Hand-over after the visit to the drone-parts supplier

They sell components to builders of survey and crop-spraying aircraft, and want a foldable frame for a six-rotor drone, 200 a year. It goes out bare: their customers add motors, electronics and batteries.

**Flight**
- 1250 mm between opposite rotor axes. The 22 inch (559 mm) propellers stay at least 50 mm apart.
- Peak thrust is 117 N per rotor, payload 12 kg, take-off mass up to 22 kg.
- It should survive a 2 g landing on one side of the gear.
- Frame mass: 3.5 kg.

**Transport**
- The folded frame, without motors, goes into a case 850 x 850 x 550 mm inside.
- One person opens and folds it in a field, without tools or loose parts.
- Folded arms stay put when the frame is carried tilted by 20 degrees, with 0.5 kg of motor gear on each.
- Crews change packs and payload with the arms folded, so the space below the body stays open all round.

**What it must take**
- Motors with four M4 screws on circles from 29 to 37 mm.
- A speed controller up to 70 x 35 x 25 mm near each motor, with cooling air.
- Two 12 AWG supply leads and a signal pair to each motor, inside the arm.
- Payload on four M4 bolts, 70 mm square, up to 150 mm wide and 350 mm tall. Two 20 mm battery straps.

**Surroundings:** farm dust, drizzle and spray mist, wiped down afterwards.

**Money:** works cost under 1,800 euros, since the builders compare us with imported kits.

**Our side:** we're a small machine shop cutting from stock. We can't lay up or cut carbon fibre, and there is no budget for dies or moulds. One fitter assembles the frames.

# The design

**What the loads come to**

One rotor at 117 N, 625 mm from the centre, sets the arms. The gear is set by the landing: 22 kg at 2 g is 432 N, and on one skid each of its two legs takes 216 N. The payload is only 12 x 9.81 = 118 N at rest.

Six rotors on a 1250 mm circle stand 625 mm apart, so 559 mm propellers clear by 66 mm.

**Which way the arms fold, and where**

Arms that fold down would fit the case too, but they would hang round the payload while the crew works there. I fold them sideways into a ring. The lowest point of a folded arm, a bolt end, is then less than 3 mm below the bottom plate.

The ring fixes the hinge's place. Six hinges at radius R are also R apart, and the arm outside the hinge must fit into that distance. The rotor is at 625 mm and the mount's nose 50.5 mm further. A hinge near the body's edge, at 200 mm, leaves 475 mm of arm for a 200 mm side. At 355 mm, 320.5 mm of arm faces 355 mm. Each arm turns 118.5 degrees, until its nose lies on the next hinge's button.

**Metal where carbon would be lighter**

Carbon plates and tubes of the same size would save about 0.7 kg, but we can't cut them. The plates, outer tubes and gear tubes are aluminium 7075-T6. The walls and mount covers carry no flight load, so they are phenolic laminate, at about half aluminium's density.

**A body that grips the arms from both sides**

Two routed plates, 40 mm apart, hold each arm root with six M3 screws above and six below. The bottom plate is 2 mm because the legs bend it; the top plate and hatch are 1.5 mm. Eighteen turned standoffs carry the rest, and six walls stand in slots without screws. The pack is strapped on top, and once it is off, the hatch opens onto the payload nuts.

The root is one piece of 6061, turned from thick tube and milled square. A tube joined into a block would put a seam where the moment is about 48 N m (117 N x 413 mm). In one piece, the hinge's bolt hole is also drilled square to the faces on the plates, which keeps the rotor axis upright. Where that bolt crosses the 28 x 1 mm section, 117 x 301 mm = 35 N m gives about 75 MPa.

**A hinge that carries 32 N m**

Thrust bends the hinge by 117 x 270 mm = 31.6 N m. The upright pivot pin and the upright lock pin resist it together. Below, the arm pulls on both pins; above, it pushes on the pivot pin and on a stop pad. At a lever of about 16 mm that is 1,975 N, or about 1,000 N on each pin if they share evenly. Both pins therefore have to be hard, and both hinge halves are milled 7075, to be hard-anodised. The model doesn't specify the pivot pin's hardening or the hard coat yet.

A screwed lock would be simpler to make, but it takes time at six arms and can be left loose. I use a push button. Ramps on two hooks lift the 3 mm lock pin as the arm swings straight, and a spring pulls it back behind them. It presses with about 7 N latched and 14 N pushed home. The hooks' flanks slope by 6 degrees, so the spring takes up the play once the arm is pressed straight against its stop pad. The pin stops 0.6 mm short of its slots' ends, which takes up 0.6 x tan 6° = 0.06 mm of wear.

Nothing catches the folded arm. Six disc springs, nested in threes, squeeze the pivot instead, for a friction that I estimate at 1.2 N m.

**Outer arm and motor seat**

The outer tube is 28 x 1 mm, sawn and drilled in one jig. Each end sits in a slit collar with a pinch screw. A bolt at the hinge and a spring pin at the mount stop it turning. The bolt's nut is only run up snug, so that it doesn't dent the 1 mm wall.

The mount is a box milled from 6061, with 1.5 mm side walls. Its deck is pocketed down to a hub and crossed ribs under the motor. Two 4 mm holes, drilled across before the pockets are milled, drain it through the side walls. The bay below is 40 mm wide and 30.5 mm high, vented on both sides.

**The way for the leads**

Phase leads drop through two slots in the mount's nose. Supply and signal leads run through the tube, past its bolt and its spring pin with 11.5 mm on either side of each, and cross the hinge in a 20 x 7 mm slot close to the pivot. A 1.5 mm wall keeps them out of the latch. They enter the body through the root. Supply leads leave by two slots in the top plate, to the pack, and signal leads by openings in the bottom plate.

**Legs from straight tube**

Bent legs would need bending tools. The cost aim decides for straight 16 x 1 mm tube, sawn square, with the 20 degree lean milled into four sockets. A strut sees 216 N x 135 mm = 29 N m at its socket's mouth, or 175 MPa. The skid sees about 170 MPa beside its tee. Foam sleeves on the skids' ends touch the ground first.

**Bought parts, assembly and service**

Screws, nuts, lock pins, spring pins, disc springs, washers, end plugs and the pack's foam strips are bought.

Standoffs and sockets go onto the bottom plate first. Each arm is built on the bench, with the lock pin pressed through the button and the knuckles held down on the disc springs while washer and pivot pin go in. Then follow arms, walls, top plate, hatch and gear. Screws in tapped holes get threadlocker. An outer tube comes off the hinge, with its motor mount, after one pinch screw and one bolt; a controller is reached through four cover screws.

**Check against the brief**

- Rotor circle and propellers: met, 1250 mm and 66 mm.
- Thrust, 117 N: tubes met for the peak load, at 75 MPa or less on the net section against a yield of about 240 MPa for the root's 6061; fatigue at their holes is still to be worked out. The hinge is to be tested, as the sharing between its pins is assumed, and so are the motor mount and the root's block. The lock pin spans 24 mm between the cheeks, and a hook's middle loads it 4 mm from one of them: 1,000 N x 4 mm x 20/24 = 3.3 N m, or about 1,250 MPa. That is close to a hardened pin's yield, so before release a closer sum must clear it, or the pin must be thicker.
- Payload, 12 kg: met by estimate while it hangs level. As a disc held at 126 mm radius, the bottom plate sees about 22 MPa away from its openings. Peak thrust gives 6 x 117 / (22 x 9.81) = 3.25 g, hence 72 MPa; even tripled at a hole, that is under half the yield. Sideways jolts on a tall payload are to be tested.
- 2 g landing on one skid: struts and skids met, at 175 MPa or less. The sockets, the tees and the bottom plate are to be tested. In the plate I estimate 290 MPa, and 450 MPa at a socket screw, against a yield of about 500 MPa, of which the sheet guarantees only some 470. Beside the lock pin's, this is the thinnest margin that I find; if the plate stays bent, it must be thicker.
- Frame mass, 3.5 kg: missed. I estimate 4.0 kg, the price of working without carbon. Plates and tubes bought ready-cut in carbon would bring it to 4.0 - 0.7 = 3.3 kg, at a price still to be asked, and with the landing still to be worked out for a bottom plate, struts and skids of carbon: does the buyer want them, or accept 4.0 kg?
- Case: met, about 767 x 717 x 471 mm folded, or 478 mm high with the pack's foam strips stuck on.
- No tools or loose parts: met, as a push button frees each arm and nothing comes off.
- Arms staying put at 20 degrees: to be tested. They need about 1.6 N m x sin 20° = 0.55 N m. Four discs would give about 0.8 N m, but scatter could bring that down to 0.4. Six, nested in threes instead of twos, raise the estimate to 1.2 N m and the low end to 0.4 x 3/2 = 0.6 N m. The tilt must be tried, as 0.6 is barely enough, and so must the latch, whose spring can't draw the arm tight against the stiffer pivot. Without friction at the lock pin it would turn the arm with 7 N / tan 6° x 22 mm = 1.5 N m; a friction coefficient of 0.15 on both sides of the pin leaves 7 N / (tan 6° + 2 x 0.15) x 22 mm = 0.4 N m. The arm therefore has to be pressed straight by hand each time, and the crew must be told so.
- Space below: met, 176 mm between the sockets, 422 mm to the ground, and only the legs and skids stand round it.
- Motor screws: met, with 4.2 mm slots on 29 to 37 mm circles.
- Payload bolts and straps: met by estimate. There are 4.5 mm holes on a 70 mm square in the bottom plate and 24 x 4 mm strap slots in the top plate. Strapped below, a wide pack would cover the payload's bolts, so it rides on top and comes off before the hatch. Two self-adhesive foam strips, 80 x 20 x 10 mm, go in the box, to be stuck between the strap slots; they lift the pack over the 3 mm screw heads. Beside the full payload, 22 - 12 - 4 - 6 x 0.5 = 3 kg is left for packs, or 96 N at 3.25 g. Reckoned like the bottom plate, the top plate then sees 22 x 96/118 x (2/1.5)² = 32 MPa away from its openings. At peak thrust each root also presses on it with 117 N x 469 mm / 42 mm = 1,300 N, which makes about 12 MPa beside the strap slots. A free strip of it between two standoffs, 68 mm apart, would buckle at about 29 MPa.
- Controller: met for room, with 40 x 30.5 mm of bay for 35 x 25 mm. It has to be tied or taped in, and its cooling is to be tested.
- Leads inside the arm: met for room. Chafing at the fold and beside the bolts is to be tested; they want a braided sleeve there.
- Weather: partly met. All metal is anodised or stainless. In each motor deck, the rear pocket and the shaft relief would hold water, and drains straight down would drip onto the controller, so the cross-holes let it out sideways. The rear one opens 3 mm above the vents, though, and some of its water can run in there. The front pocket empties straight into the bay, through the phase slots. Body and mounts aren't sealed, and the battery leads' slots face upward, so the electronics need their own protection. Latch and pivot are open to dust, and have to be tried with it.
- Works cost: not costed, so the 1,800 euros aren't shown; quotes and machining times are needed. Six identical arms, square-sawn tubes, bought lock pins and the absence of dies serve it.

Once wear lets a latched lock pin reach the ends of its slots, the latch has no reserve left. That belongs in the service check.

Still missing from the model below are the pack's two foam strips, the pivot pin's hardening, the hinge halves' hard coat and, should the buyer want them, the carbon plates and tubes. The answer on mass, the costing and the open sums and tests hold up its release.

design.py (build123d, millimetres) builds the pieces and their assembly, and ends with product, the parts list, where each made piece names the folder of its shop programs. Part 1 of 2:

FILE: design.py
"""Folding hexacopter frame, 1250 mm wheelbase: an unpowered airframe kit with six arms that fold into a ring."""
import math
from collections import namedtuple

from build123d import *


# ---- Layout. Arm 1 points along +x; the skids run along y.
ARMS = 6
ARM_STEP = 360 / ARMS
WHEELBASE = 1250
ROTOR_R = WHEELBASE / 2
PIVOT_R, PIVOT_Y = 355, 14.5        # the fold axis, along the arm and beside it
FOLD = 118.5                        # anticlockwise from above, until the mount's nose lies on the next arm's button
BODY_Z = 424                        # underside of the bottom plate
FLOOR = 2                           # the bottom plate, which takes the legs' bending
SHEET = 1.5
DECK_GAP = 40
FLOOR_Z = BODY_Z + FLOOR
ARM_Z = FLOOR_Z + DECK_GAP / 2
TOP_Z = FLOOR_Z + DECK_GAP          # underside of the top plate

# ---- Holes and edges
M4_CLEAR = 4.5
M3, M3_CORE, M3_CLEAR = 3, 2.5, 3.2
M25, M25_CORE, M25_CLEAR = 2.5, 2.05, 2.7
M2, M2_CORE, M2_CLEAR = 2, 1.6, 2.2
DRILL_POINT = 140
LEAD_IN, EDGE = 0.5, 0.3

# ---- Body
LOBE_TIP, LOBE_ROOT = (193, 21), (177, 30)      # along the arm, half width
PLATE_CORNER = 2
ROOT_SCREW_R, ROOT_SCREW_Y = (126.5, 156, 185.5), 13
WALL_R, FRONT_WALL_R = 163.5, 156               # the front wall stands further back
FRONT = 270                                     # the way the front wall faces
POST_BEHIND_WALL = 5
TAB_AT, TAB_L, TAB_ROOT = 32, 25, 1.1
SLOT_L, SLOT_W = 30, SHEET + 0.2
WALL_END_GAP = 0.3
HATCH_R, HATCH_GAP, HATCH_CORNER = 64, 0.3, 3
HATCH_SCREW_R, RIM_SCREW_R = 59.5, 68
NOTCH_W, NOTCH_R = 30, 157                      # lead notch in the bottom plate's front edge
LEAD_SLOT, LEAD_SLOT_AT = (26, 14), (40, 132)   # battery leads, one front and one rear in the top plate
SIGNAL_HOLE, SIGNAL_HOLE_AT = 10, (-40, 132)    # signal leads, one front and one rear
PAYLOAD_PITCH = 70                              # a square of four M4 bolts for the payload, their nuts reached through the hatch
STRAP_SLOT, STRAP_SLOT_AT = (24, 4), (45, 82)   # for two 20 mm battery straps, in the top plate
POST_D, POST_THREAD, POST_DRILL = 6, 7.5, 9.5

# ---- Arm root and tubes
TUBE_D, TUBE_WALL = 28, 1
TUBE_SHORT = 0.5                                # room at a tube's outer end
ROOT_START, ROOT_W = 120, 36
FLARE_START, FLARE_END = (192.5, 27), (212, 15.8)   # along the arm, radius
TAPER_END = 290                                 # from here the root runs on as a plain tube, into the hinge
ROOT_BORE = (200, 16.5), (208, 14.5), (250, TUBE_D / 2 - TUBE_WALL)     # along the arm, radius
ROOT_THREAD, ROOT_DRILL = 7.5, 13
DECK_WINDOWS = (125, 184, 18), (130.5, 152, 32), (160, 181.5, 32)       # from, to, width
WINDOW_CORNER = 4.5

# ---- Pinch collars, on both hinge halves, the motor mount and the leg socket
COLLAR_D, SEAT_PLAY = 31.5, 0.1
COLLAR_BLEND = 2                                    # where a hinge's collar meets its block or flange
LUG_L, LUG_W, LUG_H, LUG_BLEND, LUG_CORNER = 8, 10, 7, 3.2, 1.5
PINCH_OUT, PINCH_SEAT, PINCH_BORE = 3.5, 3.5, 5     # screw axis beyond the collar; its seat from the slit
SLIT_W, SLIT_SAW, SLIT_PAST = 1, 32, 1              # the saw's width and diameter; how far it runs into the bore

# ---- Hinge, measured along the arm from the pivot
HINGE_H, HINGE_CORNER = 32, 1
HINGE_SIDE = 16                                 # the latch side, from the tube's axis
FACE, BLOCK_BACK = 5.5, 8
STOP_Y, RELIEF = -10, 0.2                       # the halves meet only on a pad beyond the lock pin
LATCH_FLOOR, POCKET_FLOOR = 6.8, 5.3            # behind the hooks, and behind the knuckles
FLANGE_T, FLANGE_SIDE = 4, 10.5
HINGE_MOUTH = 47
INNER_SEAT, OUTER_SEAT = 8.5, 8                 # the floors of the tube seats
GUARD_Y, GUARD_T = 1.3, 1.5                     # the wall that keeps the motor's leads out of the latch
INNER_WAY, OUTER_WAY = (20, 7), 17              # wire ways
BOLT_AT, BOLT_SEAT, BOLT_SPOT, NUT_SPOT = 31, 15.3, 6, 7
CHEEK_GAP, CHEEK_R, CHEEK_CORNER = 24, 5, 3
POCKET_SIDE, POCKET_CORNER = 15, 2.1
GUIDE_W, GUIDE_END = 8, 10                      # the boss that guides the button
KNUCKLE_R, KNUCKLE_GAP = 5, 8.5
THRUST_WASHER = (5.3, 10, 1)
DISC, DISC_CONE, DISC_SQUEEZE = (5.2, 10, 0.5), 0.25, 0.3      # two nests of disc springs, facing each other, give the pivot its friction
DISC_NEST = 3                                   # discs in each nest
DISC_STACK = 2 * (DISC_NEST * DISC[2] + DISC_CONE)      # their free height
KNUCKLE_LOW = CHEEK_GAP / 2 - (DISC_STACK - DISC_SQUEEZE)
KNUCKLE_TOP = CHEEK_GAP / 2 - THRUST_WASHER[2]
WEB_Y, WEB_H = 16, CHEEK_GAP - 0.6              # the web that carries the knuckles; it clears the block all through the fold
PIVOT_D, PIVOT_PLAY = 5, 0.03
PIVOT_HEAD, PIVOT_SLOT = (7.5, 1.2), (1, 0.6)
PIVOT_THREAD, PIVOT_DRILL = 6.5, 8

# ---- Push-button latch; y is across the arm, toward the pivot
LOCK_D, LOCK_PLAY, LOCK_PRESS = 3, 0.1, 0.02
LOCK_X, LOCK_Y = 1, -8                          # the pin at rest, in the ends of its slots, while the arm is folded
LOCK_SLOT_X = LOCK_X - LOCK_PLAY / 2            # the hooks draw the pin against the slots' outer flank
LATCH_TRAVEL, LATCH_RESERVE = 6, 0.6            # its stroke; latched, it stops on the hooks this far short of its rest
HOOK_BACK, HOOK_THROAT, HOOK_TIP = -14.3, -9.7, -6
HOOK_TAPER, HOOK_HEEL = 6, 0.8                  # the flank's self-locking slope; the back falls away toward the nose, to swing past the pocket's wall
HOOK_GAP, HOOK_LAND, HOOK_CORNER, HOOK_ROOT = 10, 0.5, 1.7, 2.5
HOOK_BEVEL = 1.5                                # on the beak's outer side, so that the pin bears near the middle of the hook
HOOK_L, RAMP_RISE, RAMP_R = 6.5, 2.5, 30
STEM_D, STEM_PLAY, STEM_PAST = 6, 0.2, 3        # the stem floats, so that the slots take the pin's side load
BUTTON_HEAD = (9, 2.8)
SPRING_WIRE, SPRING_D, SPRING_COILS, SPRING_FREE, SPRING_FITTED = 0.7, 7.8, 4.5, 16.5, 12       # 7 N latched, 14 N pressed home
SPRING_SEAT = (8, 1)
SPRING_Y = -HINGE_SIDE + SPRING_SEAT[1]

# ---- Motor mount, measured from the rotor axis
MOUNT_W, MOUNT_H, MOUNT_WALL = 43, 40, 1.5
MOUNT_BACK, MOUNT_SHOULDER, MOUNT_NOSE, MOUNT_BEVEL, MOUNT_CORNER = 59.5, 42, 50.5, 5, 3
MOUNT_MOUTH, MOUNT_SEAT, MOUNT_WAY = 96, 57, 20
DECK_POCKET, DECK_FLOOR, DECK_BACK, DECK_CORNER, DECK_BLEND = 8, 1.5, 44, 2.1, 1.5
SHAFT_RELIEF, HUB_D, RIB_W = 20, 24.5, 9.4
MOTOR_SLOT_W, MOTOR_SLOT_R = 4.2, (14.5, 18.5)  # four M4 motor screws on a circle of 29 to 37
DRAIN_D, DRAIN_X, DRAIN_DIP = 4, (-36, 0), 0.2  # drilled across, just into the pockets' floors: water leaves through the side walls, not straight down onto the controller
PHASE_SLOT, PHASE_SLOT_X = (21, 9), (22, 33)
VENT, VENT_X, VENT_Z = (27, 2), (-30, 16), (8, 3, -2, -7)
BAY_BACK, BAY_CORNER = 54, 4.2                  # room for the speed controller
COVER_SCREWS = ((-54.5, 17), (41.5, 17.5))
COVER_BOSS, COVER_THREAD, COVER_DRILL = 3, 5, 6.5
COVER_T, COVER_WINDOW, COVER_WINDOW_X, COVER_SLOT, COVER_SLOT_X = 1, (74, 33, 5), -9, (20, 3), 44
DOWEL_AT, DOWEL_D, DOWEL_L = 84, 3, 32          # the spring pin grips both walls of the collar and of the tube

# ---- Landing gear
LEG_X, LEG_Y, LEAN = 109, 64, 20
GEAR_D, GEAR_WALL, FITTING_D = 16, 1, 20
SOCKET_L, SOCKET_SEAT, SOCKET_FOOT = 38, 7, 12  # down the leg from the plate
SOCKET_WAY = 12
SOCKET_SCREWS = (20, 0), (-14, 15), (-14, -15)  # spread wide, to ease the plate
SOCKET_EAR, SOCKET_HUB, SOCKET_BLEND = 5.5, 23, 8.5
SOCKET_THREAD, SOCKET_DRILL = 9, 10
TEE_D, TEE_L, TEE_H, TEE_SEAT = 21, 22, 32, 15.5
TEE_SCREW_Z, TEE_SCREW_SEAT, TEE_SPOT = 11.7, 7.5, 6
SKID_BOLT_SEAT = 9.7                            # a second screw, through barrel and skid
FOAM_D, FOAM_L, FOAM_GRIP = 36, 150, 2
SKID_L = 556                                    # centred on its two tees
PLUG_HEAD, PLUG_L, PLUG_GRIP = 2, 10, 0.4
FOAM_WALL = (FOAM_D - GEAR_D + FOAM_GRIP) / 2
SKID_Z = FOAM_D / 2
LEG_L = (BODY_Z - SKID_Z) / math.cos(math.radians(LEAN))
STRUT_L = LEG_L - SOCKET_SEAT - TEE_SEAT
ROOT_END = PIVOT_R - INNER_SEAT - TUBE_SHORT
OUTER_L = ROTOR_R - MOUNT_SEAT - PIVOT_R - OUTER_SEAT - TUBE_SHORT

ARM_ANGLES = [k * ARM_STEP for k in range(ARMS)]
WALLS = [(a + ARM_STEP / 2, FRONT_WALL_R if a + ARM_STEP / 2 == FRONT else WALL_R) for a in ARM_ANGLES]
LOW, HIGH = (Align.CENTER, Align.CENTER, Align.MIN), (Align.CENTER, Align.CENTER, Align.MAX)

# mouth: z points out of it, x at the lug; seat: how deep the tube goes in; head: the side (y) of the pinch screw's head
Collar = namedtuple("Collar", "mouth d length tube seat head")
FIXED_COLLAR = Collar(Plane((-HINGE_MOUTH, 0, 0), (0, 1, 0), (-1, 0, 0)), COLLAR_D, HINGE_MOUTH - BLOCK_BACK, TUBE_D, HINGE_MOUTH - INNER_SEAT, -1)
MOVING_COLLAR = Collar(Plane((HINGE_MOUTH, 0, 0), (0, 1, 0), (1, 0, 0)), COLLAR_D, HINGE_MOUTH - FACE - FLANGE_T, TUBE_D, HINGE_MOUTH - OUTER_SEAT, 1)
MOUNT_COLLAR = Collar(Plane((-MOUNT_MOUTH, 0, 0), (0, 0, -1), (-1, 0, 0)), COLLAR_D, MOUNT_MOUTH - MOUNT_BACK, TUBE_D, MOUNT_MOUTH - MOUNT_SEAT, 1)
SOCKET_COLLAR = Collar(Plane((0, 0, -SOCKET_L), (1, 0, 0), (0, 0, -1)), FITTING_D, SOCKET_L - SOCKET_FOOT, GEAR_D, SOCKET_L - SOCKET_SEAT, 1)
SOCKET_FACE = Plane.XY.rotated((0, LEAN, 0))


def turned(angle, x, y=0):
    c, s = math.cos(math.radians(angle)), math.sin(math.radians(angle))
    return x * c - y * s, x * s + y * c


ROOT_HOLES = [turned(a, r, s * ROOT_SCREW_Y) for a in ARM_ANGLES for r in ROOT_SCREW_R for s in (-1, 1)]
HATCH_HOLES = [turned(a, HATCH_SCREW_R) for a, _ in WALLS]
RIM_HOLES = [turned(a, RIM_SCREW_R) for a, _ in WALLS]
EDGE_HOLES = [turned(a, r - POST_BEHIND_WALL) for a, r in WALLS]
LEGS = [(0, LEG_Y), (0, -LEG_Y), (180, LEG_Y), (180, -LEG_Y)]
LEG_HOLES = [turned(a, LEG_X + u, y + v) for a, y in LEGS for u, v in SOCKET_SCREWS]
PAYLOAD_HOLES = [turned(90 * k, PAYLOAD_PITCH / 2, PAYLOAD_PITCH / 2) for k in range(4)]
COVER_HOLES = [(x, s * y) for x, y in COVER_SCREWS for s in (-1, 1)]


# ---------------------------------------------------------------- shared features
def tapped_hole(major, core, thread, drilled):
    """What drill and tap take out of a blind hole, downward from z = 0."""
    point = core / 2 / math.tan(math.radians(DRILL_POINT / 2))
    with BuildPart() as hole:
        with BuildSketch(Plane.XZ):
            Polygon((0, 0), (0, -drilled - point), (core / 2, -drilled), (core / 2, -thread), (major / 2, -thread), (major / 2, 0), align=None)
        revolve(axis=Axis.Z)
    return hole.part


def lug_outline(d):
    """A collar of diameter d with its pinch lug, seen into the mouth."""
    with BuildSketch() as outline:
        Circle(d / 2)
        Rectangle(d / 2 + LUG_H, LUG_W, align=(Align.MIN, Align.CENTER))
        fillet([v for v in outline.vertices() if abs(abs(v.Y) - LUG_W / 2) < 0.01 and v.X < d / 2], LUG_BLEND)
        fillet(outline.vertices().group_by(Axis.X)[-1], LUG_CORNER)
    return outline.sketch


def collar_body(collar):
    """The outside of a pinch collar."""
    with BuildPart() as body:
        Cylinder(collar.d / 2, collar.length, align=HIGH)
        extrude(lug_outline(collar.d), amount=LUG_L, dir=(0, 0, -1))
    return collar.mouth * body.part


def collar_blend(collar, outline):
    """The cove at a collar's root, as far as the outline that it stands on reaches."""
    r, root = collar.d / 2, -collar.length
    with BuildPart() as blend:
        with BuildSketch(Plane(collar.mouth.location * Plane.XZ.location)):
            with Locations((r - 1, root)):
                Rectangle(1 + COLLAR_BLEND, COLLAR_BLEND, align=Align.MIN)
            with Locations((r + COLLAR_BLEND, root + COLLAR_BLEND)):
                Circle(COLLAR_BLEND, mode=Mode.SUBTRACT)
        revolve(axis=Axis.X)
        extrude(Plane.YZ * outline, amount=HINGE_MOUTH, both=True, mode=Mode.INTERSECT)
    return blend.part


def slit_end(collar):
    """Where the slitting saw's centre stops: out from the collar's axis, and down from its mouth."""
    return collar.tube / 2 - SLIT_PAST + SLIT_SAW / 2, collar.length - SLIT_SAW / 2 - SLIT_PAST


def pinch_axis(collar):
    """The pinch screw's axis where it crosses the slit, z toward its head."""
    return Plane((collar.d / 2 + PINCH_OUT, 0, -LUG_L / 2), z_dir=(0, collar.head, 0))


def collar_cuts(collar):
    """Its tube seat with lead-in, the sawn slit, and the pinch screw's hole."""
    r = (collar.tube + SEAT_PLAY) / 2
    out, down = slit_end(collar)
    with BuildPart() as cuts:
        with BuildSketch(Plane.XZ):
            Polygon((0, 0), (0, -collar.seat), (r, -collar.seat), (r, -LEAD_IN), (r + LEAD_IN, 0), align=None)
        revolve(axis=Axis.Z)
        with BuildSketch(Plane.XZ):
            with Locations((out, 0)):
                SlotCenterToCenter(2 * down, SLIT_SAW, rotation=90)
        extrude(amount=SLIT_W / 2, both=True)
        with Locations(pinch_axis(collar)):
            Cylinder(M25 / 2, LUG_W, align=HIGH)
            Cylinder(M25_CLEAR / 2, LUG_W, align=LOW)
            with Locations((0, 0, PINCH_SEAT)):
                Cylinder(PINCH_BORE / 2, LUG_W, align=LOW)
    return collar.mouth * cuts.part


def pinch_seat(collar):
    """Where the pinch screw's head bears."""
    return collar.mouth.location * pinch_axis(collar).offset(PINCH_SEAT).location


def bolt_cuts(seat):
    """A bolt along z through a collar and its tube, with spot faces for head and nut."""
    with BuildPart() as cuts:
        Cylinder(M3_CLEAR / 2, 2 * seat)
        with Locations((0, 0, seat)):
            Cylinder(BOLT_SPOT / 2, SHEET, align=LOW)
        with Locations((0, 0, -seat)):
            Cylinder(NUT_SPOT / 2, SHEET, align=HIGH)
    return cuts.part


# ---------------------------------------------------------------- body
def plate_outline(notched=False):
    corners = [(LOBE_ROOT[0], -LOBE_ROOT[1]), (LOBE_TIP[0], -LOBE_TIP[1]), LOBE_TIP, LOBE_ROOT]
    with BuildSketch() as outline:
        Polygon(*[turned(a, *p) for a in ARM_ANGLES for p in corners], align=None)
        if notched:
            with Locations((0, -NOTCH_R)):
                Rectangle(NOTCH_W, NOTCH_W, align=(Align.CENTER, Align.MAX), mode=Mode.SUBTRACT)
        fillet(outline.vertices(), PLATE_CORNER)
    return outline.sketch


def wall_slots(walls=WALLS):
    with BuildSketch() as slots:
        with Locations(*[Location(turned(a, r, s * TAB_AT), a + 90) for a, r in walls for s in (-1, 1)]):
            SlotOverall(SLOT_L, SLOT_W)
    return slots.sketch


def hatch_outline(gap=0):
    with BuildSketch() as outline:
        RegularPolygon(HATCH_R - gap / math.cos(math.radians(ARM_STEP / 2)), ARMS, rotation=ARM_STEP / 2)
        fillet(outline.vertices(), HATCH_CORNER - gap)
    return outline.sketch


def lead_slots():
    with BuildSketch() as slots:
        with Locations(LEAD_SLOT_AT, turned(180, *LEAD_SLOT_AT)):
            SlotOverall(*LEAD_SLOT)
    return slots.sketch


def strap_slots():
    with BuildSketch() as slots:
        with GridLocations(2 * STRAP_SLOT_AT[0], 2 * STRAP_SLOT_AT[1], 2, 2):
            SlotOverall(*STRAP_SLOT, rotation=90)
    return slots.sketch


def make_top_plate():
    with BuildPart() as plate:
        extrude(plate_outline(), amount=SHEET)
        extrude(hatch_outline(), amount=SHEET, mode=Mode.SUBTRACT)
        for openings in (wall_slots(), lead_slots(), strap_slots()):
            extrude(openings, amount=SHEET, mode=Mode.SUBTRACT)
        with Locations(*ROOT_HOLES, *RIM_HOLES, *EDGE_HOLES):
            Hole(M3_CLEAR / 2)
    return plate.part


def make_bottom_plate():
    with BuildPart() as plate:
        extrude(plate_outline(notched=True), amount=FLOOR)
        extrude(wall_slots(), amount=FLOOR, mode=Mode.SUBTRACT)
        with Locations(*ROOT_HOLES, *HATCH_HOLES, *RIM_HOLES, *EDGE_HOLES, *LEG_HOLES):
            Hole(M3_CLEAR / 2)
        with Locations(*PAYLOAD_HOLES):
            Hole(M4_CLEAR / 2)
        with Locations(SIGNAL_HOLE_AT, turned(180, *SIGNAL_HOLE_AT)):
            Hole(SIGNAL_HOLE / 2)
    return plate.part


def make_hatch():
    with BuildPart() as hatch:
        extrude(hatch_outline(HATCH_GAP), amount=SHEET)
        with Locations(*HATCH_HOLES):
            Hole(M3_CLEAR / 2)
    return hatch.part


def wall_outline(r):
    """A wall at r from the centre: it reaches from one arm root to the next, with two tabs on each long edge."""
    half = math.radians(ARM_STEP / 2)
    length = 2 * ((r - SHEET / 2) * math.tan(half) - ROOT_W / 2 / math.cos(half) - WALL_END_GAP)
    with BuildSketch() as outline:
        Rectangle(length, DECK_GAP)
        with Locations((-TAB_AT, 0), (TAB_AT, 0)):
            Rectangle(TAB_L, DECK_GAP + 2 * SHEET)
        fillet([v for v in outline.vertices() if abs(v.Y) < DECK_GAP / 2 + 0.01 and abs(v.X) < TAB_AT + TAB_L], TAB_ROOT)
        chamfer([v for v in outline.vertices() if abs(v.Y) > DECK_GAP / 2 + SHEET - 0.01], EDGE)
    return outline.sketch


def make_side_wall():
    with BuildPart() as wall:
        extrude(wall_outline(WALL_R), amount=SHEET)
    return wall.part


def make_front_wall():
    with BuildPart() as wall:
        extrude(wall_outline(FRONT_WALL_R), amount=SHEET)
    return wall.part


def make_standoff():
    with BuildPart() as post:
        Cylinder(POST_D / 2, DECK_GAP, align=LOW)
        chamfer(post.edges().filter_by(GeomType.CIRCLE), EDGE)
        with Locations(Pos(0, 0, DECK_GAP), Rot(180, 0, 0)):
            add(tapped_hole(M3, M3_CORE, POST_THREAD, POST_DRILL), mode=Mode.SUBTRACT)
    return post.part


# ---------------------------------------------------------------- arm
def root_profile():
    """The turned outside of the arm root, from the hinge's end over taper and flare to its block: x along the arm, y the radius."""
    r = TUBE_D / 2
    with BuildLine() as profile:
        Polyline((ROOT_END, r - EDGE), (ROOT_END - EDGE, r), (TAPER_END, r))
        taper = Line((TAPER_END, r), FLARE_END)
        TangentArc(FLARE_END, FLARE_START, tangent=taper % 1)
        Line(FLARE_START, (ROOT_START, FLARE_START[1]))
    return profile.wire()


def root_window():
    """The block is hollowed from above and below, round the posts that take the plates' screws."""
    with BuildSketch() as window:
        for start, end, width in DECK_WINDOWS:
            with Locations(((start + end) / 2, 0)):
                RectangleRounded(end - start, width, WINDOW_CORNER)
    return window.sketch


INNER_BOLT_X = PIVOT_R - BOLT_AT


def make_arm_root():
    """The whole inner arm, without a seam: the hinge's bolt hole is drilled square to the faces that lie on the plates. x is measured from the body's centre."""
    profile = root_profile()
    with BuildPart() as root:
        with BuildSketch():
            with BuildLine():
                add(profile)
                Polyline(profile @ 1, (ROOT_START, ROOT_BORE[0][1]), *ROOT_BORE, (ROOT_END, ROOT_BORE[-1][1]), profile @ 0)
            make_face()
        revolve(axis=Axis.X)
        Box(WHEELBASE, ROOT_W, DECK_GAP, mode=Mode.INTERSECT)
        extrude(root_window(), amount=DECK_GAP, both=True, mode=Mode.SUBTRACT)
        with Locations(Pos(0, 0, DECK_GAP / 2), Pos(0, 0, -DECK_GAP / 2) * Rot(180, 0, 0)):
            with Locations(*[(r, s * ROOT_SCREW_Y) for r in ROOT_SCREW_R for s in (-1, 1)]):
                add(tapped_hole(M3, M3_CORE, ROOT_THREAD, ROOT_DRILL), mode=Mode.SUBTRACT)
        with Locations((INNER_BOLT_X, 0, 0)):
            Hole(M3_CLEAR / 2)
    return root.part


def tube(d, wall, length):
    with BuildPart() as stock:
        with BuildSketch(Plane.YZ):
            Circle(d / 2)
            Circle(d / 2 - wall, mode=Mode.SUBTRACT)
        extrude(amount=length)
    return stock.part


OUTER_BOLT_X, OUTER_DOWEL_X = BOLT_AT - OUTER_SEAT, ROTOR_R - DOWEL_AT - PIVOT_R - OUTER_SEAT


def make_outer_tube():
    with BuildPart() as outer:
        add(tube(TUBE_D, TUBE_WALL, OUTER_L))
        with Locations((OUTER_BOLT_X, 0, 0)):
            Hole(M3_CLEAR / 2)
        with Locations(Pos(OUTER_DOWEL_X, 0, 0) * Rot(90, 0, 0)):
            Hole(DOWEL_D / 2)
    return outer.part


def block_outline():
    """The fixed half's block, seen along the arm."""
    with BuildSketch() as outline:
        with Locations((-HINGE_SIDE, 0)):
            RectangleRounded(HINGE_SIDE + PIVOT_Y + CHEEK_R, HINGE_H, HINGE_CORNER, align=(Align.MIN, Align.CENTER))
    return outline.sketch


def latch_pocket():
    """Its room for the hooks and the lock pin, with the boss that guides the button."""
    with BuildSketch() as pocket:
        with Locations((-POCKET_SIDE, 0)):
            Rectangle(POCKET_SIDE + GUARD_Y, CHEEK_GAP, align=(Align.MIN, Align.CENTER))
        with Locations((-GUIDE_END, 0)):
            Rectangle(HINGE_SIDE, GUIDE_W, align=(Align.MAX, Align.CENTER), mode=Mode.SUBTRACT)
        fillet([v for v in pocket.vertices() if abs(v.X + GUIDE_END) > 0.01], POCKET_CORNER)
    return pocket.sketch


def knuckle_pocket():
    """Beyond the guard wall, its room for the leads and the knuckles, open on the pivot's side."""
    with BuildSketch() as pocket:
        with Locations((GUARD_Y + GUARD_T, 0)):
            RectangleRounded(PIVOT_Y + 2 * CHEEK_R, CHEEK_GAP, POCKET_CORNER, align=(Align.MIN, Align.CENTER))
    return pocket.sketch


def inner_way():
    """Two 12 AWG leads and a signal pair pass one above the other, close to the pivot."""
    with BuildSketch() as way:
        with Locations((GUARD_Y + GUARD_T + INNER_WAY[1] / 2, 0)):
            SlotOverall(*INNER_WAY, rotation=90)
    return way.sketch


def lock_slot():
    with BuildSketch() as slot:
        with Locations((LOCK_SLOT_X, LOCK_Y + LATCH_TRAVEL / 2)):
            SlotOverall(LATCH_TRAVEL + LOCK_D, LOCK_D + LOCK_PLAY, rotation=90)
    return slot.sketch


def cheek_outline():
    """The block from above: its face is relieved but for the stop pad, and the corner by the pivot is rounded for the flange to pass."""
    with BuildSketch() as outline:
        with Locations((-BLOCK_BACK, -HINGE_SIDE)):
            Rectangle(BLOCK_BACK + FACE - RELIEF, HINGE_SIDE + PIVOT_Y + CHEEK_R, align=Align.MIN)
            Rectangle(BLOCK_BACK + FACE, HINGE_SIDE + STOP_Y, align=Align.MIN)
        fillet(outline.vertices().group_by(Axis.Y)[-1].sort_by(Axis.X)[-1], CHEEK_CORNER)
    return outline.sketch


def make_fixed_hinge_half():
    with BuildPart() as half:
        extrude(Plane.YZ.offset(-BLOCK_BACK) * block_outline(), amount=BLOCK_BACK + FACE)
        extrude(cheek_outline(), amount=HINGE_H, both=True, mode=Mode.INTERSECT)
        add(collar_body(FIXED_COLLAR))
        add(collar_blend(FIXED_COLLAR, block_outline()))
        add(collar_cuts(FIXED_COLLAR), mode=Mode.SUBTRACT)
        for outline, floor in ((latch_pocket(), LATCH_FLOOR), (knuckle_pocket(), POCKET_FLOOR), (inner_way(), INNER_SEAT)):
            extrude(Plane.YZ.offset(-floor) * outline, amount=floor + FACE, dir=(1, 0, 0), mode=Mode.SUBTRACT)
        extrude(lock_slot(), amount=HINGE_H, both=True, mode=Mode.SUBTRACT)
        with Locations((0, PIVOT_Y, HINGE_H / 2)):
            CounterSinkHole(PIVOT_D / 2, PIVOT_D / 2 + EDGE, counter_sink_angle=90)
        with Locations(Plane((LOCK_X, -HINGE_SIDE, 0), z_dir=(0, -1, 0))):
            CounterBoreHole(STEM_D / 2, SPRING_SEAT[0] / 2, SPRING_SEAT[1], HINGE_SIDE)
        with Locations((-BOLT_AT, 0, 0)):
            add(bolt_cuts(BOLT_SEAT), mode=Mode.SUBTRACT)
    return half.part


def flange_outline():
    """The moving half's flange, seen along the arm: short of the cheeks, with the knuckles' web between them."""
    with BuildSketch() as outline:
        with Locations((-HINGE_SIDE, 0)):
            RectangleRounded(HINGE_SIDE + FLANGE_SIDE, HINGE_H, HINGE_CORNER, align=(Align.MIN, Align.CENTER))
        Rectangle(WEB_Y, WEB_H, align=(Align.MIN, Align.CENTER))
    return outline.sketch


def knuckle_outline():
    """A knuckle from above, running out into its web."""
    reach = math.hypot(FACE, WEB_Y - PIVOT_Y)
    touch = math.degrees(math.atan2(WEB_Y - PIVOT_Y, FACE) + math.acos(KNUCKLE_R / reach))
    x, y = turned(touch, KNUCKLE_R)
    with BuildSketch() as outline:
        with BuildLine():
            Polyline((0, PIVOT_Y - KNUCKLE_R), (FACE, PIVOT_Y - KNUCKLE_R), (FACE, WEB_Y), (x, PIVOT_Y + y))
            ThreePointArc((x, PIVOT_Y + y), (-KNUCKLE_R, PIVOT_Y), (0, PIVOT_Y - KNUCKLE_R))
        make_face()
    return outline.sketch


def hook_flank(y):
    """The x of a hook's flank, which touches the latched pin."""
    taper = math.radians(HOOK_TAPER)
    return LOCK_X - LOCK_D / 2 / math.cos(taper) - (y - LOCK_Y - LATCH_RESERVE) * math.tan(taper)


def hook_outline():
    """A hook from above. Its ramp is hollow, to meet the lock pin at one angle as the arm swings straight.
    While the arm is pressed onto the stop pad, the spring draws the pin down its sloping flank, which takes up play and wear."""
    root, crest = HOOK_THROAT + HOOK_ROOT + 0.1, (hook_flank(HOOK_TIP) - HOOK_LAND, HOOK_TIP)
    nose = (-HOOK_L, HOOK_TIP - RAMP_RISE)
    with BuildSketch() as outline:
        with BuildLine():
            Polyline(nose, (-HOOK_L, HOOK_BACK + HOOK_HEEL), (0, HOOK_BACK), (FACE + 1, HOOK_BACK), (FACE + 1, root), (FACE, root), (FACE, HOOK_THROAT),
                     *[(hook_flank(y), y) for y in (HOOK_THROAT, HOOK_TIP)], crest)
            RadiusArc(crest, nose, RAMP_R)
        make_face()
        for x, radius in ((hook_flank(HOOK_THROAT), HOOK_CORNER), (FACE, HOOK_ROOT)):
            fillet(outline.vertices().sort_by_distance((x, HOOK_THROAT))[0], radius)
    return outline.sketch


def hook_bevels():
    """What the bevels take off both hooks, seen along the arm."""
    with BuildSketch() as bevels:
        Polygon((HOOK_THROAT, KNUCKLE_TOP), (HOOK_TIP, KNUCKLE_TOP - HOOK_BEVEL), (HOOK_TIP, KNUCKLE_TOP), align=None)
        mirror(about=Plane.XZ)
    return bevels.sketch


def make_moving_hinge_half():
    with BuildPart() as half:
        extrude(Plane.YZ.offset(FACE) * flange_outline(), amount=FLANGE_T)
        add(collar_body(MOVING_COLLAR))
        add(collar_blend(MOVING_COLLAR, flange_outline()))
        add(collar_cuts(MOVING_COLLAR), mode=Mode.SUBTRACT)
        with Locations(Plane.YZ):
            Hole(OUTER_WAY / 2)
        for outline, gap, low in ((knuckle_outline(), KNUCKLE_GAP, KNUCKLE_LOW), (hook_outline(), HOOK_GAP, KNUCKLE_TOP)):
            extrude(Plane.XY.offset(gap / 2) * outline, amount=KNUCKLE_TOP - gap / 2, dir=(0, 0, 1))
            extrude(Plane.XY.offset(-gap / 2) * outline, amount=low - gap / 2, dir=(0, 0, -1))
        extrude(Plane.YZ.offset(FACE) * hook_bevels(), amount=FACE + HOOK_L, dir=(-1, 0, 0), mode=Mode.SUBTRACT)
        with Locations((0, PIVOT_Y, KNUCKLE_TOP)):
            CounterSinkHole(PIVOT_D / 2, PIVOT_D / 2 + EDGE, counter_sink_angle=90)
        with Locations((BOLT_AT, 0, 0)):
            add(bolt_cuts(BOLT_SEAT), mode=Mode.SUBTRACT)
    return half.part


PIVOT_L = HINGE_H


def make_pivot_pin():
    """A binding post that ties the cheeks against the disc springs: the slot holds it while the screw in its foot is drawn up."""
    with BuildPart() as pin:
        Cylinder((PIVOT_D - PIVOT_PLAY) / 2, PIVOT_L, align=HIGH)
        chamfer(pin.edges().sort_by(Axis.Z)[0], EDGE)
        Cylinder(PIVOT_HEAD[0] / 2, PIVOT_HEAD[1], align=LOW)
        chamfer(pin.edges().sort_by(Axis.Z)[-1], EDGE)
        with Locations((0, 0, PIVOT_HEAD[1])):
            Box(2 * PIVOT_HEAD[0], *PIVOT_SLOT, align=HIGH, mode=Mode.SUBTRACT)
        with Locations(Pos(0, 0, -PIVOT_L) * Rot(180, 0, 0)):
            add(tapped_hole(M3, M3_CORE, PIVOT_THREAD, PIVOT_DRILL), mode=Mode.SUBTRACT)
    return pin.part


BUTTON_HOLE_AT = LOCK_Y - SPRING_Y + SPRING_FITTED
STEM_L = BUTTON_HOLE_AT + STEM_PAST


def make_latch_button():
    """The lock pin is pressed in from the countersunk side, down to an anvil under the lower cheek; a fork in the open pocket backs the stem."""
    stem = (STEM_D - STEM_PLAY) / 2
    with BuildPart() as button:
        Cylinder(stem, STEM_L, align=HIGH)
        chamfer(button.edges().sort_by(Axis.Z)[0], LEAD_IN)
        Cylinder(BUTTON_HEAD[0] / 2, BUTTON_HEAD[1], align=LOW)
        chamfer(button.edges().sort_by(Axis.Z)[-1], LEAD_IN)
        with Locations(Plane((0, stem, -BUTTON_HOLE_AT), z_dir=(0, 1, 0))):
            CounterSinkHole((LOCK_D - LOCK_PRESS) / 2, LOCK_D / 2 + LEAD_IN, counter_sink_angle=90)
    return button.part


def make_latch_spring():
    # The room that its coils take when fitted
    return ring(SPRING_D - 2 * SPRING_WIRE, SPRING_D, SPRING_FITTED)


# ---------------------------------------------------------------- motor mount
def mount_outline():
    side = MOUNT_W / 2
    with BuildSketch() as outline:
        with BuildLine():
            Polyline((MOUNT_SHOULDER, side), (MOUNT_BEVEL - MOUNT_BACK, side), (-MOUNT_BACK, side - MOUNT_BEVEL),
                     (-MOUNT_BACK, MOUNT_BEVEL - side), (MOUNT_BEVEL - MOUNT_BACK, -side), (MOUNT_SHOULDER, -side))
            ThreePointArc((MOUNT_SHOULDER, -side), (MOUNT_NOSE, 0), (MOUNT_SHOULDER, side))
        make_face()
        fillet([v for v in outline.vertices() if v.X > 0], MOUNT_CORNER)
    return outline.sketch


def mount_inside(back):
    """The outline less its wall, cut off square at the back."""
    side = MOUNT_W / 2
    nose = (side ** 2 + (MOUNT_NOSE - MOUNT_SHOULDER) ** 2) / (2 * (MOUNT_NOSE - MOUNT_SHOULDER))
    with BuildSketch() as inside:
        with Locations((MOUNT_NOSE - nose, 0)):
            Circle(nose - MOUNT_WALL)
            Rectangle(2 * MOUNT_BACK, MOUNT_W, align=(Align.MAX, Align.CENTER))
        with Locations((-back, 0)):
            Rectangle(back + MOUNT_NOSE, MOUNT_W - 2 * MOUNT_WALL, align=(Align.MIN, Align.CENTER), mode=Mode.INTERSECT)
    return inside.sketch


def deck_pockets():
    """Four pockets that leave the motor's seat, a hub on two crossed ribs; and the relief for its shaft."""
    with BuildSketch() as pockets:
        add(mount_inside(DECK_BACK))
        for angle in (45, -45):
            Rectangle(2 * MOUNT_W, RIB_W, rotation=angle, mode=Mode.SUBTRACT)
        Circle(HUB_D / 2, mode=Mode.SUBTRACT)
        fillet(pockets.vertices(), DECK_CORNER)
        Circle(SHAFT_RELIEF / 2)
    return pockets.sketch


def deck_hollows():
    """The pockets, downward from z = 0, blended into their floors."""
    with BuildPart() as hollows:
        extrude(deck_pockets(), amount=DECK_POCKET, dir=(0, 0, -1))
        fillet(hollows.edges().group_by(Axis.Z)[0], DECK_BLEND)
    return hollows.part


def motor_slots():
    with BuildSketch() as slots:
        with PolarLocations(sum(MOTOR_SLOT_R) / 2, 4, start_angle=45):
            SlotCenterToCenter(MOTOR_SLOT_R[1] - MOTOR_SLOT_R[0], MOTOR_SLOT_W)
    return slots.sketch


def phase_slots():
    with BuildSketch() as slots:
        with Locations(*[(x, 0) for x in PHASE_SLOT_X]):
            SlotOverall(*PHASE_SLOT, rotation=90)
    return slots.sketch


def vents():
    with BuildSketch() as slots:
        with Locations(*[(x, z) for x in VENT_X for z in VENT_Z]):
            SlotOverall(*VENT)
    return slots.sketch


def bay_outline():
    """The room under the deck, round the four corner bosses."""
    with BuildSketch() as bay:
        add(mount_inside(BAY_BACK))
        with Locations(*COVER_HOLES):
            Circle(COVER_BOSS, mode=Mode.SUBTRACT)
        offset(amount=-BAY_CORNER)
        offset(amount=BAY_CORNER)
    return bay.sketch


BAY_ROOF = MOUNT_H / 2 - DECK_POCKET - DECK_FLOOR


def make_motor_mount():
    top = Plane.XY.offset(MOUNT_H / 2)
    with BuildPart() as mount:
        extrude(mount_outline(), amount=MOUNT_H / 2, both=True)
        add(collar_body(MOUNT_COLLAR))
        add(collar_cuts(MOUNT_COLLAR), mode=Mode.SUBTRACT)
        extrude(Plane.XY.offset(BAY_ROOF) * bay_outline(), amount=MOUNT_H, dir=(0, 0, -1), mode=Mode.SUBTRACT)
        with BuildSketch(Plane.YZ.offset(-MOUNT_SEAT)):
            Circle(MOUNT_WAY / 2)
        extrude(amount=MOUNT_SEAT - BAY_BACK + 1, mode=Mode.SUBTRACT)
        with Locations(top):
            add(deck_hollows(), mode=Mode.SUBTRACT)
        with Locations(*[Pos(x, 0, MOUNT_H / 2 - DECK_POCKET - DRAIN_DIP + DRAIN_D / 2) * Rot(90, 0, 0) for x in DRAIN_X]):
            Hole(DRAIN_D / 2)
        extrude(motor_slots() + phase_slots(), amount=MOUNT_H, dir=(0, 0, 1), mode=Mode.SUBTRACT)
        extrude(Plane.XZ * vents(), amount=MOUNT_W, both=True, mode=Mode.SUBTRACT)
        with Locations(Pos(-DOWEL_AT, 0, 0) * Rot(90, 0, 0)):
            Hole(DOWEL_D / 2)
        with Locations(*[Pos(x, y, -MOUNT_H / 2) * Rot(180, 0, 0) for x, y in COVER_HOLES]):
            add(tapped_hole(M2, M2_CORE, COVER_THREAD, COVER_DRILL), mode=Mode.SUBTRACT)
    return mount.part


def cover_openings():
    with BuildSketch() as openings:
        with Locations((COVER_WINDOW_X, 0)):
            RectangleRounded(*COVER_WINDOW)
        with Locations((COVER_SLOT_X, 0)):
            SlotOverall(*COVER_SLOT, rotation=90)
    return openings.sketch


def make_mount_cover():
    with BuildPart() as cover:
        extrude(mount_outline(), amount=COVER_T)
        extrude(cover_openings(), amount=COVER_T, dir=(0, 0, 1), mode=Mode.SUBTRACT)
        with Locations(*COVER_HOLES):
            Hole(M2_CLEAR / 2)
    return cover.part


# ---------------------------------------------------------------- landing gear
def foot_outline():
    """The leg socket's foot, seen along the leg: a hub with an ear for each screw."""
    with BuildSketch() as outline:
        Circle(SOCKET_HUB / 2)
        for u, v in SOCKET_SCREWS:
            ear = Vector(u * math.cos(math.radians(LEAN)) - 1, v)
            SlotCenterPoint(ear / 2, ear, 2 * SOCKET_EAR)
        fillet([v for v in outline.vertices() if abs(math.hypot(v.X, v.Y) - SOCKET_HUB / 2) < 0.01], SOCKET_BLEND)
    return outline.sketch


def make_leg_socket():
    """z runs up the leg; the origin lies on the face that bears on the plate."""
    with BuildPart() as socket:
        extrude(foot_outline(), amount=SOCKET_FOOT, both=True)
        split(bisect_by=SOCKET_FACE, keep=Keep.BOTTOM)
        add(collar_body(SOCKET_COLLAR))
        add(collar_cuts(SOCKET_COLLAR), mode=Mode.SUBTRACT)
        Hole(SOCKET_WAY / 2)
        with Locations(SOCKET_FACE):
            with Locations(*SOCKET_SCREWS):
                add(tapped_hole(M3, M3_CORE, SOCKET_THREAD, SOCKET_DRILL), mode=Mode.SUBTRACT)
    return socket.part


def make_strut():
    return tube(GEAR_D, GEAR_WALL, STRUT_L)


SKID_BOLT_X = SKID_L / 2 - LEG_Y, SKID_L / 2 + LEG_Y


def make_skid():
    with BuildPart() as skid:
        add(tube(GEAR_D, GEAR_WALL, SKID_L))
        with Locations(*[Pos(x, 0, 0) * Rot(90, 0, 0) for x in SKID_BOLT_X]):
            Hole(M3_CLEAR / 2)
    return skid.part


def make_tee():
    """The skid runs along y, the strut up z. The screw across the slit clamps the strut; a bolt draws the barrel onto the skid, and pins it."""
    bore = (GEAR_D + SEAT_PLAY) / 2
    with BuildPart() as tee:
        Cylinder(TEE_D / 2, TEE_L, rotation=(90, 0, 0))
        Cylinder(FITTING_D / 2, TEE_H, align=LOW)
        with Locations(Plane.XZ.offset(TEE_L / 2), Plane.XZ.reverse().offset(TEE_L / 2)):
            CounterSinkHole(bore, bore + LEAD_IN, TEE_L, 90)
        with Locations((0, 0, TEE_H)):
            CounterSinkHole(bore, bore + LEAD_IN, TEE_H - TEE_SEAT, 90)
        Box(SLIT_W, 2 * TEE_L, TEE_H, align=LOW, mode=Mode.SUBTRACT)
        with Locations(Plane((0, 0, TEE_SCREW_Z), z_dir=(1, 0, 0))):
            Cylinder(M3 / 2, FITTING_D, align=HIGH, mode=Mode.SUBTRACT)
            Cylinder(M3_CLEAR / 2, FITTING_D, align=LOW, mode=Mode.SUBTRACT)
            with Locations((0, 0, TEE_SCREW_SEAT)):
                Cylinder(TEE_SPOT / 2, FITTING_D, align=LOW, mode=Mode.SUBTRACT)
        with Locations(Plane.YZ):
            add(bolt_cuts(SKID_BOLT_SEAT), mode=Mode.SUBTRACT)
    return tee.part


def make_foam_sleeve():
    return tube(FOAM_D, FOAM_WALL, FOAM_L)


# ---------------------------------------------------------------- standard parts
def ring(bore, outside, thickness):
    with BuildPart() as part:
        Cylinder(outside / 2, thickness, align=LOW)
        Hole(bore / 2)
    return part.part


def button_screw(d, length):
    """ISO 7380."""
    head, height, key = {3: (5.7, 1.65, 2), 2.5: (4.7, 1.4, 1.5)}[d]
    with BuildPart() as screw:
        with BuildSketch(Plane.XZ):
            with BuildLine():
                Polyline((0.6 * key, height), (0, height), (0, -length), (d / 2 - 0.3, -length), (d / 2, 0.3 - length), (d / 2, 0), (head / 2, 0), (head / 2, 0.25))
                RadiusArc((head / 2, 0.25), (0.6 * key, height), -d)
            make_face()
        revolve(axis=Axis.Z)
        with BuildSketch(Plane.XY.offset(height)):
            RegularPolygon(key / 2, 6, major_radius=False)
        extrude(amount=-0.6 * height, mode=Mode.SUBTRACT)
    return screw.part


def cap_screw(d, length):
    """ISO 4762."""
    head, key = {2: (3.8, 1.5), 2.5: (4.5, 2), 3: (5.5, 2.5)}[d]
    with BuildPart() as screw:
        Cylinder(head / 2, d, align=LOW)
        Cylinder(d / 2, length, align=HIGH)
        chamfer([screw.edges().sort_by(Axis.Z)[k] for k in (0, -1)], 0.2)
        with BuildSketch(Plane.XY.offset(d)):
            RegularPolygon(key / 2, 6, major_radius=False)
        extrude(amount=-0.55 * d, mode=Mode.SUBTRACT)
    return screw.part


def make_nut():
    """ISO 10511 M3: its nylon insert locks it when it is only run up snug, at 0.3 N m, so that the bolt doesn't dent the tube."""
    with BuildPart() as nut:
        with BuildSketch():
            RegularPolygon(5.5 / 2, 6, major_radius=False)
        extrude(amount=2.4)
        Cylinder(5.2 / 2, 4, align=LOW)
        chamfer(nut.edges().sort_by(Axis.Z)[-1], 0.4)
        Hole(M3 / 2)
    return nut.part


def make_disc_spring():
    """DIN 2093 A 10, at its free height: each nest stands into the face that it presses on by its share of the squeeze."""
    bore, outside, thickness = DISC
    with BuildPart() as disc:
        with BuildSketch(Plane.XZ):
            Polygon((outside / 2, 0), (outside / 2, thickness), (bore / 2, DISC_CONE + thickness), (bore / 2, DISC_CONE), align=None)
        revolve(axis=Axis.Z)
    return disc.part


def make_lock_pin():
    """ISO 8734, hardened: it shares the arm's bending with the pivot pin."""
    with BuildPart() as pin:
        Cylinder(LOCK_D / 2, HINGE_H, align=LOW)
        chamfer(pin.edges().filter_by(GeomType.CIRCLE), 0.3)
    return pin.part


def make_end_plug():
    with BuildPart() as plug:
        Cylinder((GEAR_D + PLUG_GRIP) / 2 - GEAR_WALL, PLUG_L, align=HIGH)
        Cylinder(GEAR_D / 2, PLUG_HEAD, align=LOW)
        chamfer([plug.edges().sort_by(Axis.Z)[k] for k in (0, -1)], LEAD_IN)
        Cylinder(GEAR_D / 2 - 2.5, PLUG_L, align=HIGH, mode=Mode.SUBTRACT)
    return plug.part

if __name__ == "__main__":
    over = Rot(180, 0, 0)
    arms = [Pos(0, 0, ARM_Z) * Rot(0, 0, a) for a in ARM_ANGLES]
    fixed = [arm * Pos(PIVOT_R, 0, 0) for arm in arms]
    pivots = [f * Pos(0, PIVOT_Y, 0) for f in fixed]
    moving = [p * Rot(0, 0, FOLD) * Pos(0, -PIVOT_Y, 0) for p in pivots]
    mounts = [m * Pos(ROTOR_R - PIVOT_R, 0, 0) for m in moving]
    walls = {a: Pos(0, 0, ARM_Z) * Rot(0, 0, a) * Plane.YZ.offset(r - SHEET / 2).location for a, r in WALLS}
    legs = [Rot(0, 0, a) * Pos(LEG_X, y, BODY_Z) * Rot(0, -LEAN, 0) for a, y in LEGS]
    tees = [leg * Pos(0, 0, -LEG_L) for leg in legs]
    skid_x = LEG_X + LEG_L * math.sin(math.radians(LEAN))
    skids = [t * Rot(0, 0, 90) * Pos(-SKID_BOLT_X[1], 0, 0) for t in tees[::2]]
    skid_ends = [Pos(s * skid_x, e * SKID_L / 2, SKID_Z) * Rot(0, 0, -90 * e) for s in (1, -1) for e in (-1, 1)]
    posts = HATCH_HOLES + RIM_HOLES + EDGE_HOLES
    stack = [Pos(0, 0, k * DISC[2]) for k in range(DISC_NEST)] + [Pos(0, 0, DISC_STACK - k * DISC[2]) * over for k in reversed(range(DISC_NEST))]
    bolts = [f * Pos(-BOLT_AT, 0, 0) for f in fixed] + [m * Pos(BOLT_AT, 0, 0) for m in moving]
    pinches = ([f * pinch_seat(FIXED_COLLAR) for f in fixed] + [m * pinch_seat(MOVING_COLLAR) for m in moving]
               + [m * pinch_seat(MOUNT_COLLAR) for m in mounts] + [leg * pinch_seat(SOCKET_COLLAR) for leg in legs])

    capped = HATCH_HOLES + [RIM_HOLES[5]] + EDGE_HOLES[:5] + [ROOT_HOLES[k] for k in (3, 24, 29, 31)]
    domed = [p for p in ROOT_HOLES + RIM_HOLES + EDGE_HOLES if p not in capped]

    side_wall, standoff, root, outer_tube = make_side_wall(), make_standoff(), make_arm_root(), make_outer_tube()
    fixed_half, moving_half, pivot_pin = make_fixed_hinge_half(), make_moving_hinge_half(), make_pivot_pin()
    button, spring, lock_pin = make_latch_button(), make_latch_spring(), make_lock_pin()
    mount, cover, socket, strut, tee, skid = make_motor_mount(), make_mount_cover(), make_leg_socket(), make_strut(), make_tee(), make_skid()
    foam, plug, nut, disc = make_foam_sleeve(), make_end_plug(), make_nut(), make_disc_spring()
    m3x6, m3x8, m3x16, m3x25 = (button_screw(M3, length) for length in (6, 8, 16, 25))
    pinch_screw, cover_screw, top_screw, tube_bolt = cap_screw(M25, 8), cap_screw(M2, 5), cap_screw(M3, 8), cap_screw(M3, 40)
    thrust_washer, pivot_washer = ring(*THRUST_WASHER), ring(3.2, 7, 0.5)
    spring_pin = ring(1.8, DOWEL_D, DOWEL_L)    # as its hole squeezes it, without the slit

    assembly = Compound(children=[
        Pos(0, 0, BODY_Z) * make_bottom_plate(),  # Bottom plate-1
        Pos(0, 0, TOP_Z) * make_top_plate(),  # Top plate-1
        Pos(0, 0, TOP_Z) * make_hatch(),  # Hatch-1
        walls[FRONT] * make_front_wall(),  # Front wall-1
        *[place * side_wall for a, place in walls.items() if a != FRONT],  # Side wall
        *[Pos(x, y, FLOOR_Z) * standoff for x, y in posts],  # Standoff
        *[arm * root for arm in arms],  # Arm root
        *[f * fixed_half for f in fixed],  # Fixed hinge half
        *[m * moving_half for m in moving],  # Moving hinge half
        *[p * Pos(0, 0, HINGE_H / 2) * pivot_pin for p in pivots],  # Pivot pin
        *[p * Pos(0, 0, KNUCKLE_TOP) * thrust_washer for p in pivots],  # Thrust washer
        *[p * Pos(0, 0, -(CHEEK_GAP + DISC_SQUEEZE) / 2) * place * disc for p in pivots for place in stack],  # Disc spring
        *[p * Pos(0, 0, HINGE_H / 2 - PIVOT_L) * over * pivot_washer for p in pivots],  # Pivot washer
        *[p * Pos(0, 0, HINGE_H / 2 - PIVOT_L - 0.5) * over * m3x6 for p in pivots],  # Pivot screw
        *[f * Pos(LOCK_X, SPRING_Y - SPRING_FITTED, 0) * Rot(90, 0, 0) * button for f in fixed],  # Latch button
        *[f * Pos(LOCK_X, SPRING_Y, 0) * Rot(90, 0, 0) * spring for f in fixed],  # Latch spring
        *[f * Pos(LOCK_X, LOCK_Y, -HINGE_H / 2) * lock_pin for f in fixed],  # Lock pin
        *[m * Pos(OUTER_SEAT, 0, 0) * outer_tube for m in moving],  # Outer tube
        *[m * mount for m in mounts],  # Motor mount
        *[m * Pos(0, 0, -MOUNT_H / 2 - COVER_T) * cover for m in mounts],  # Mount cover
        *[m * Pos(x, y, -MOUNT_H / 2 - COVER_T) * over * cover_screw for m in mounts for x, y in COVER_HOLES],  # Cover screw
        *[m * Pos(-DOWEL_AT, DOWEL_L / 2, 0) * Rot(90, 0, 0) * spring_pin for m in mounts],  # Spring pin
        *[b * Pos(0, 0, BOLT_SEAT) * tube_bolt for b in bolts],  # Tube bolt
        *[b * Pos(0, 0, -BOLT_SEAT) * over * nut for b in bolts],  # Tube nut
        *[p * pinch_screw for p in pinches],  # Pinch screw
        *[leg * socket for leg in legs],  # Leg socket
        *[leg * Pos(0, 0, -SOCKET_SEAT) * Rot(0, 90, 0) * strut for leg in legs],  # Strut
        *[t * tee for t in tees],  # Tee
        *[t * Pos(TEE_SCREW_SEAT, 0, TEE_SCREW_Z) * Rot(0, 90, 0) * m3x16 for t in tees],  # Tee screw
        *[place * skid for place in skids],  # Skid
        *[t * Pos(SKID_BOLT_SEAT, 0, 0) * Rot(0, 90, 0) * m3x25 for t in tees],  # Skid bolt
        *[t * Pos(-SKID_BOLT_SEAT, 0, 0) * Rot(0, -90, 0) * nut for t in tees],  # Skid nut
        *[end * Pos(-PLUG_HEAD, 0, 0) * foam for end in skid_ends],  # Foam sleeve
        *[end * Rot(0, -90, 0) * plug for end in skid_ends],  # End plug
        *[Pos(x, y, BODY_Z) * over * m3x8 for x, y in posts + ROOT_HOLES],  # Bottom screw
        *[Pos(x, y, FLOOR_Z) * m3x8 for x, y in LEG_HOLES],  # Socket screw
        *[Pos(x, y, TOP_Z + SHEET) * top_screw for x, y in capped],  # Top screw
        *[Pos(x, y, TOP_Z + SHEET) * m3x8 for x, y in domed],  # Domed screw
    ])

    def copies(name, first, last=None):
        return [f"{name}-{n}" for n in range(first, (last or first) + 1)]

    def point(place, x=0, y=0, z=0):
        return [round(v, 4) for v in (place * Pos(x, y, z)).position]

    def way(place, x=0, y=0, z=0):
        return [round(v, 6) for v in (place * Pos(x, y, z)).position - place.position]

    def put(names, direction, travel):
        return {"put": [names] if isinstance(names, str) else names, "from": direction, "travel": travel}

    UP, DOWN = [0, 0, 1], [0, 0, -1]
    numbers = range(1, ARMS + 1)

    def arm_steps(n):
        f, m = fixed[n - 1], moving[n - 1]
        lowest, *others = copies("Disc spring", len(stack) * (n - 1) + 1, len(stack) * n)
        return [{"put": [f"Arm root-{n}"]},
                put(f"Fixed hinge half-{n}", way(f, x=1), 45),
                put(f"Tube bolt-{n}", UP, 45), put(f"Tube nut-{n}", DOWN, 10), put(f"Pinch screw-{n}", UP, 15),
                put(f"Latch spring-{n}", way(f, y=-1), 10), put(f"Latch button-{n}", way(f, y=-1), 30), put(f"Lock pin-{n}", UP, 40),
                put(f"Moving hinge half-{n}", way(f, y=1), 30),
                {"group": f"discs {n}", "steps": [{"put": [lowest]}, *[put(name, UP, 5) for name in others]]},
                put(f"@discs {n}", way(f, x=1), 20),
                put(f"Thrust washer-{n}", way(f, x=1), 20),     # while a toggle press holds the knuckles down on the discs
                put(f"Pivot pin-{n}", UP, 40), put(f"Pivot washer-{n}", DOWN, 10), put(f"Pivot screw-{n}", DOWN, 12),
                put(f"Outer tube-{n}", way(m, x=1), 45),
                put(f"Tube bolt-{ARMS + n}", UP, 45), put(f"Tube nut-{ARMS + n}", DOWN, 10), put(f"Pinch screw-{ARMS + n}", UP, 15),
                put(f"Motor mount-{n}", way(m, x=1), 45),
                put(f"Spring pin-{n}", way(m, y=-1), 40), put(f"Pinch screw-{2 * ARMS + n}", way(m, y=-1), 15),
                put(f"Mount cover-{n}", DOWN, 10), put(copies("Cover screw", 4 * n - 3, 4 * n), DOWN, 10)]

    def gear_steps(n):
        front, rear, leg = 2 * n - 1, 2 * n, legs[2 * n - 1]
        return [{"put": [f"Skid-{n}"]},
                put(f"Tee-{front}", way(leg, y=1), SKID_L), put(f"Tee-{rear}", way(leg, y=-1), SKID_L),
                put(copies("Strut", front, rear), way(leg, z=1), 25), put(copies("Tee screw", front, rear), way(leg, x=1), 25),
                put(copies("Skid bolt", front, rear), way(leg, x=1), 30), put(copies("Skid nut", front, rear), way(leg, x=-1), 10),
                put(f"End plug-{front}", [0, -1, 0], 15), put(f"End plug-{rear}", [0, 1, 0], 15),
                put(f"Foam sleeve-{front}", [0, -1, 0], FOAM_L + 10), put(f"Foam sleeve-{rear}", [0, 1, 0], FOAM_L + 10)]

    def all_arms(joint, value):
        return {f"{joint} {n}": value for n in numbers}

    RAMP_MEETS, RAMP_LEAVES, RAMP_LIFT = 20.5, 8, 3.6       # degrees short of straight; how far the ramps lift the pin

    def made(folder, material, finish):
        return {"folder": folder, "material": material, "finish": finish}

    BLACK = "#1e1e20 anodised"
    CARBON_PLATE = "aluminium 7075-T6", "#2b2b2d anodised"
    CARBON_SHEET = "phenolic laminate", "#2b2b2d plastic"
    CARBON_TUBE = "aluminium 7075-T6", BLACK
    FITTING, HINGE = ("aluminium 6061-T6", BLACK), ("aluminium 7075-T6", BLACK)

    def screw(size):
        return {"bought": size, "finish": "stainless steel"}

    # The kit is sold unpowered: it has no drives, supply, boards or cables. The buyer's leads have a way from each
    # mount's phase slots through its bay, the outer tube, the hinge and the arm root to the plates' openings.
    product = {
        "name": "Folding hexacopter frame, 1250 mm",
        "yearly": 200,
        "pieces": {
            "Bottom plate": made("bottom_plate", *CARBON_PLATE),
            "Top plate": made("top_plate", *CARBON_PLATE),
            "Hatch": made("hatch", *CARBON_PLATE),
            "Front wall": made("front_wall", *CARBON_SHEET),
            "Side wall": made("side_wall", *CARBON_SHEET),
            "Mount cover": made("mount_cover", *CARBON_SHEET),
            "Standoff": made("standoff", "aluminium 6061-T6", "#b3161c anodised"),     # red
            "Arm root": made("arm_root", *FITTING),
            "Outer tube": made("outer_tube", *CARBON_TUBE),
            "Fixed hinge half": made("fixed_hinge_half", *HINGE),
            "Moving hinge half": made("moving_hinge_half", *HINGE),
            "Pivot pin": made("pivot_pin", "stainless steel 420", "stainless steel"),
            "Latch button": made("latch_button", "stainless steel 303", "stainless steel"),
            "Latch spring": made("latch_spring", "stainless steel 304", "stainless steel"),
            "Motor mount": made("motor_mount", *FITTING),
            "Leg socket": made("leg_socket", *FITTING),
            "Strut": made("strut", *CARBON_TUBE),
            "Tee": made("tee", *FITTING),
            "Skid": made("skid", *CARBON_TUBE),
            "Foam sleeve": made("foam_sleeve", "foam", "#1a1a1a foam"),
            "End plug": {"bought": "rubber end plug for 16 x 1 round tube", "material": "rubber EPDM", "finish": "black rubber", "grams": 1.2},
            "Spring pin": {"bought": "spring pin ISO 8752 3 x 32", "material": "stainless spring steel 301", "finish": "stainless steel", "grams": 1.1},
            "Lock pin": {"bought": "hardened dowel pin ISO 8734 3 m6 x 32 C1", "material": "stainless steel 420", "finish": "stainless steel", "grams": 1.8},
            "Thrust washer": {"bought": "NYLON M5", "finish": "black plastic"},
            "Disc spring": {"bought": "disc spring DIN 2093 A 10, 10 x 5.2 x 0.5", "material": "stainless spring steel 301", "finish": "stainless steel", "grams": 0.2, "flexible": True},
            "Pivot washer": screw("ISO7089 M3"),
            "Pivot screw": screw("ISO7380 M3x6"),
            "Tube bolt": screw("ISO4762 M3x40"),
            "Tube nut": screw("ISO10511 M3"),
            "Pinch screw": screw("ISO4762 M2.5x8"),
            "Cover screw": screw("ISO4762 M2x5"),
            "Tee screw": screw("ISO7380 M3x16"),
            "Skid bolt": screw("ISO7380 M3x25"),
            "Skid nut": screw("ISO10511 M3"),
            "Bottom screw": screw("ISO7380 M3x8"),
            "Socket screw": screw("ISO7380 M3x8"),
            "Top screw": screw("ISO4762 M3x8"),
            "Domed screw": screw("ISO7380 M3x8"),
        },
        "bodies": {
            "frame": ["Bottom plate-1"],
            **{f"outer arm {n}": [f"{name}-{n}" for name in ("Moving hinge half", "Outer tube", "Motor mount", "Mount cover", "Spring pin")]
               + [f"{name}-{ARMS + n}" for name in ("Tube bolt", "Tube nut", "Pinch screw")]
               + [f"Pinch screw-{2 * ARMS + n}", *copies("Cover screw", 4 * n - 3, 4 * n)] for n in numbers},
            **{f"button {n}": [f"Latch button-{n}", f"Lock pin-{n}"] for n in numbers},
        },
        # Every screw in a tapped hole is also set with medium threadlocker
        "joins": [
            *[[f"{a}-{n}", f"{b}-{n}", how] for n in numbers for a, b, how in (
                ("Fixed hinge half", "Arm root", "clamp"), ("Moving hinge half", "Outer tube", "clamp"), ("Motor mount", "Outer tube", "clamp"),
                ("Spring pin", "Motor mount", "press"), ("Spring pin", "Outer tube", "press"), ("Lock pin", "Latch button", "press"))],
            *[join for n in range(1, len(LEGS) + 1) for join in (
                [f"Leg socket-{n}", f"Strut-{n}", "clamp"], [f"Tee-{n}", f"Strut-{n}", "clamp"], [f"Tee-{n}", f"Skid-{(n + 1) // 2}", "clamp"],
                [f"Foam sleeve-{n}", f"Skid-{(n + 1) // 2}", "press"], [f"End plug-{n}", f"Skid-{(n + 1) // 2}", "press"])],
        ],
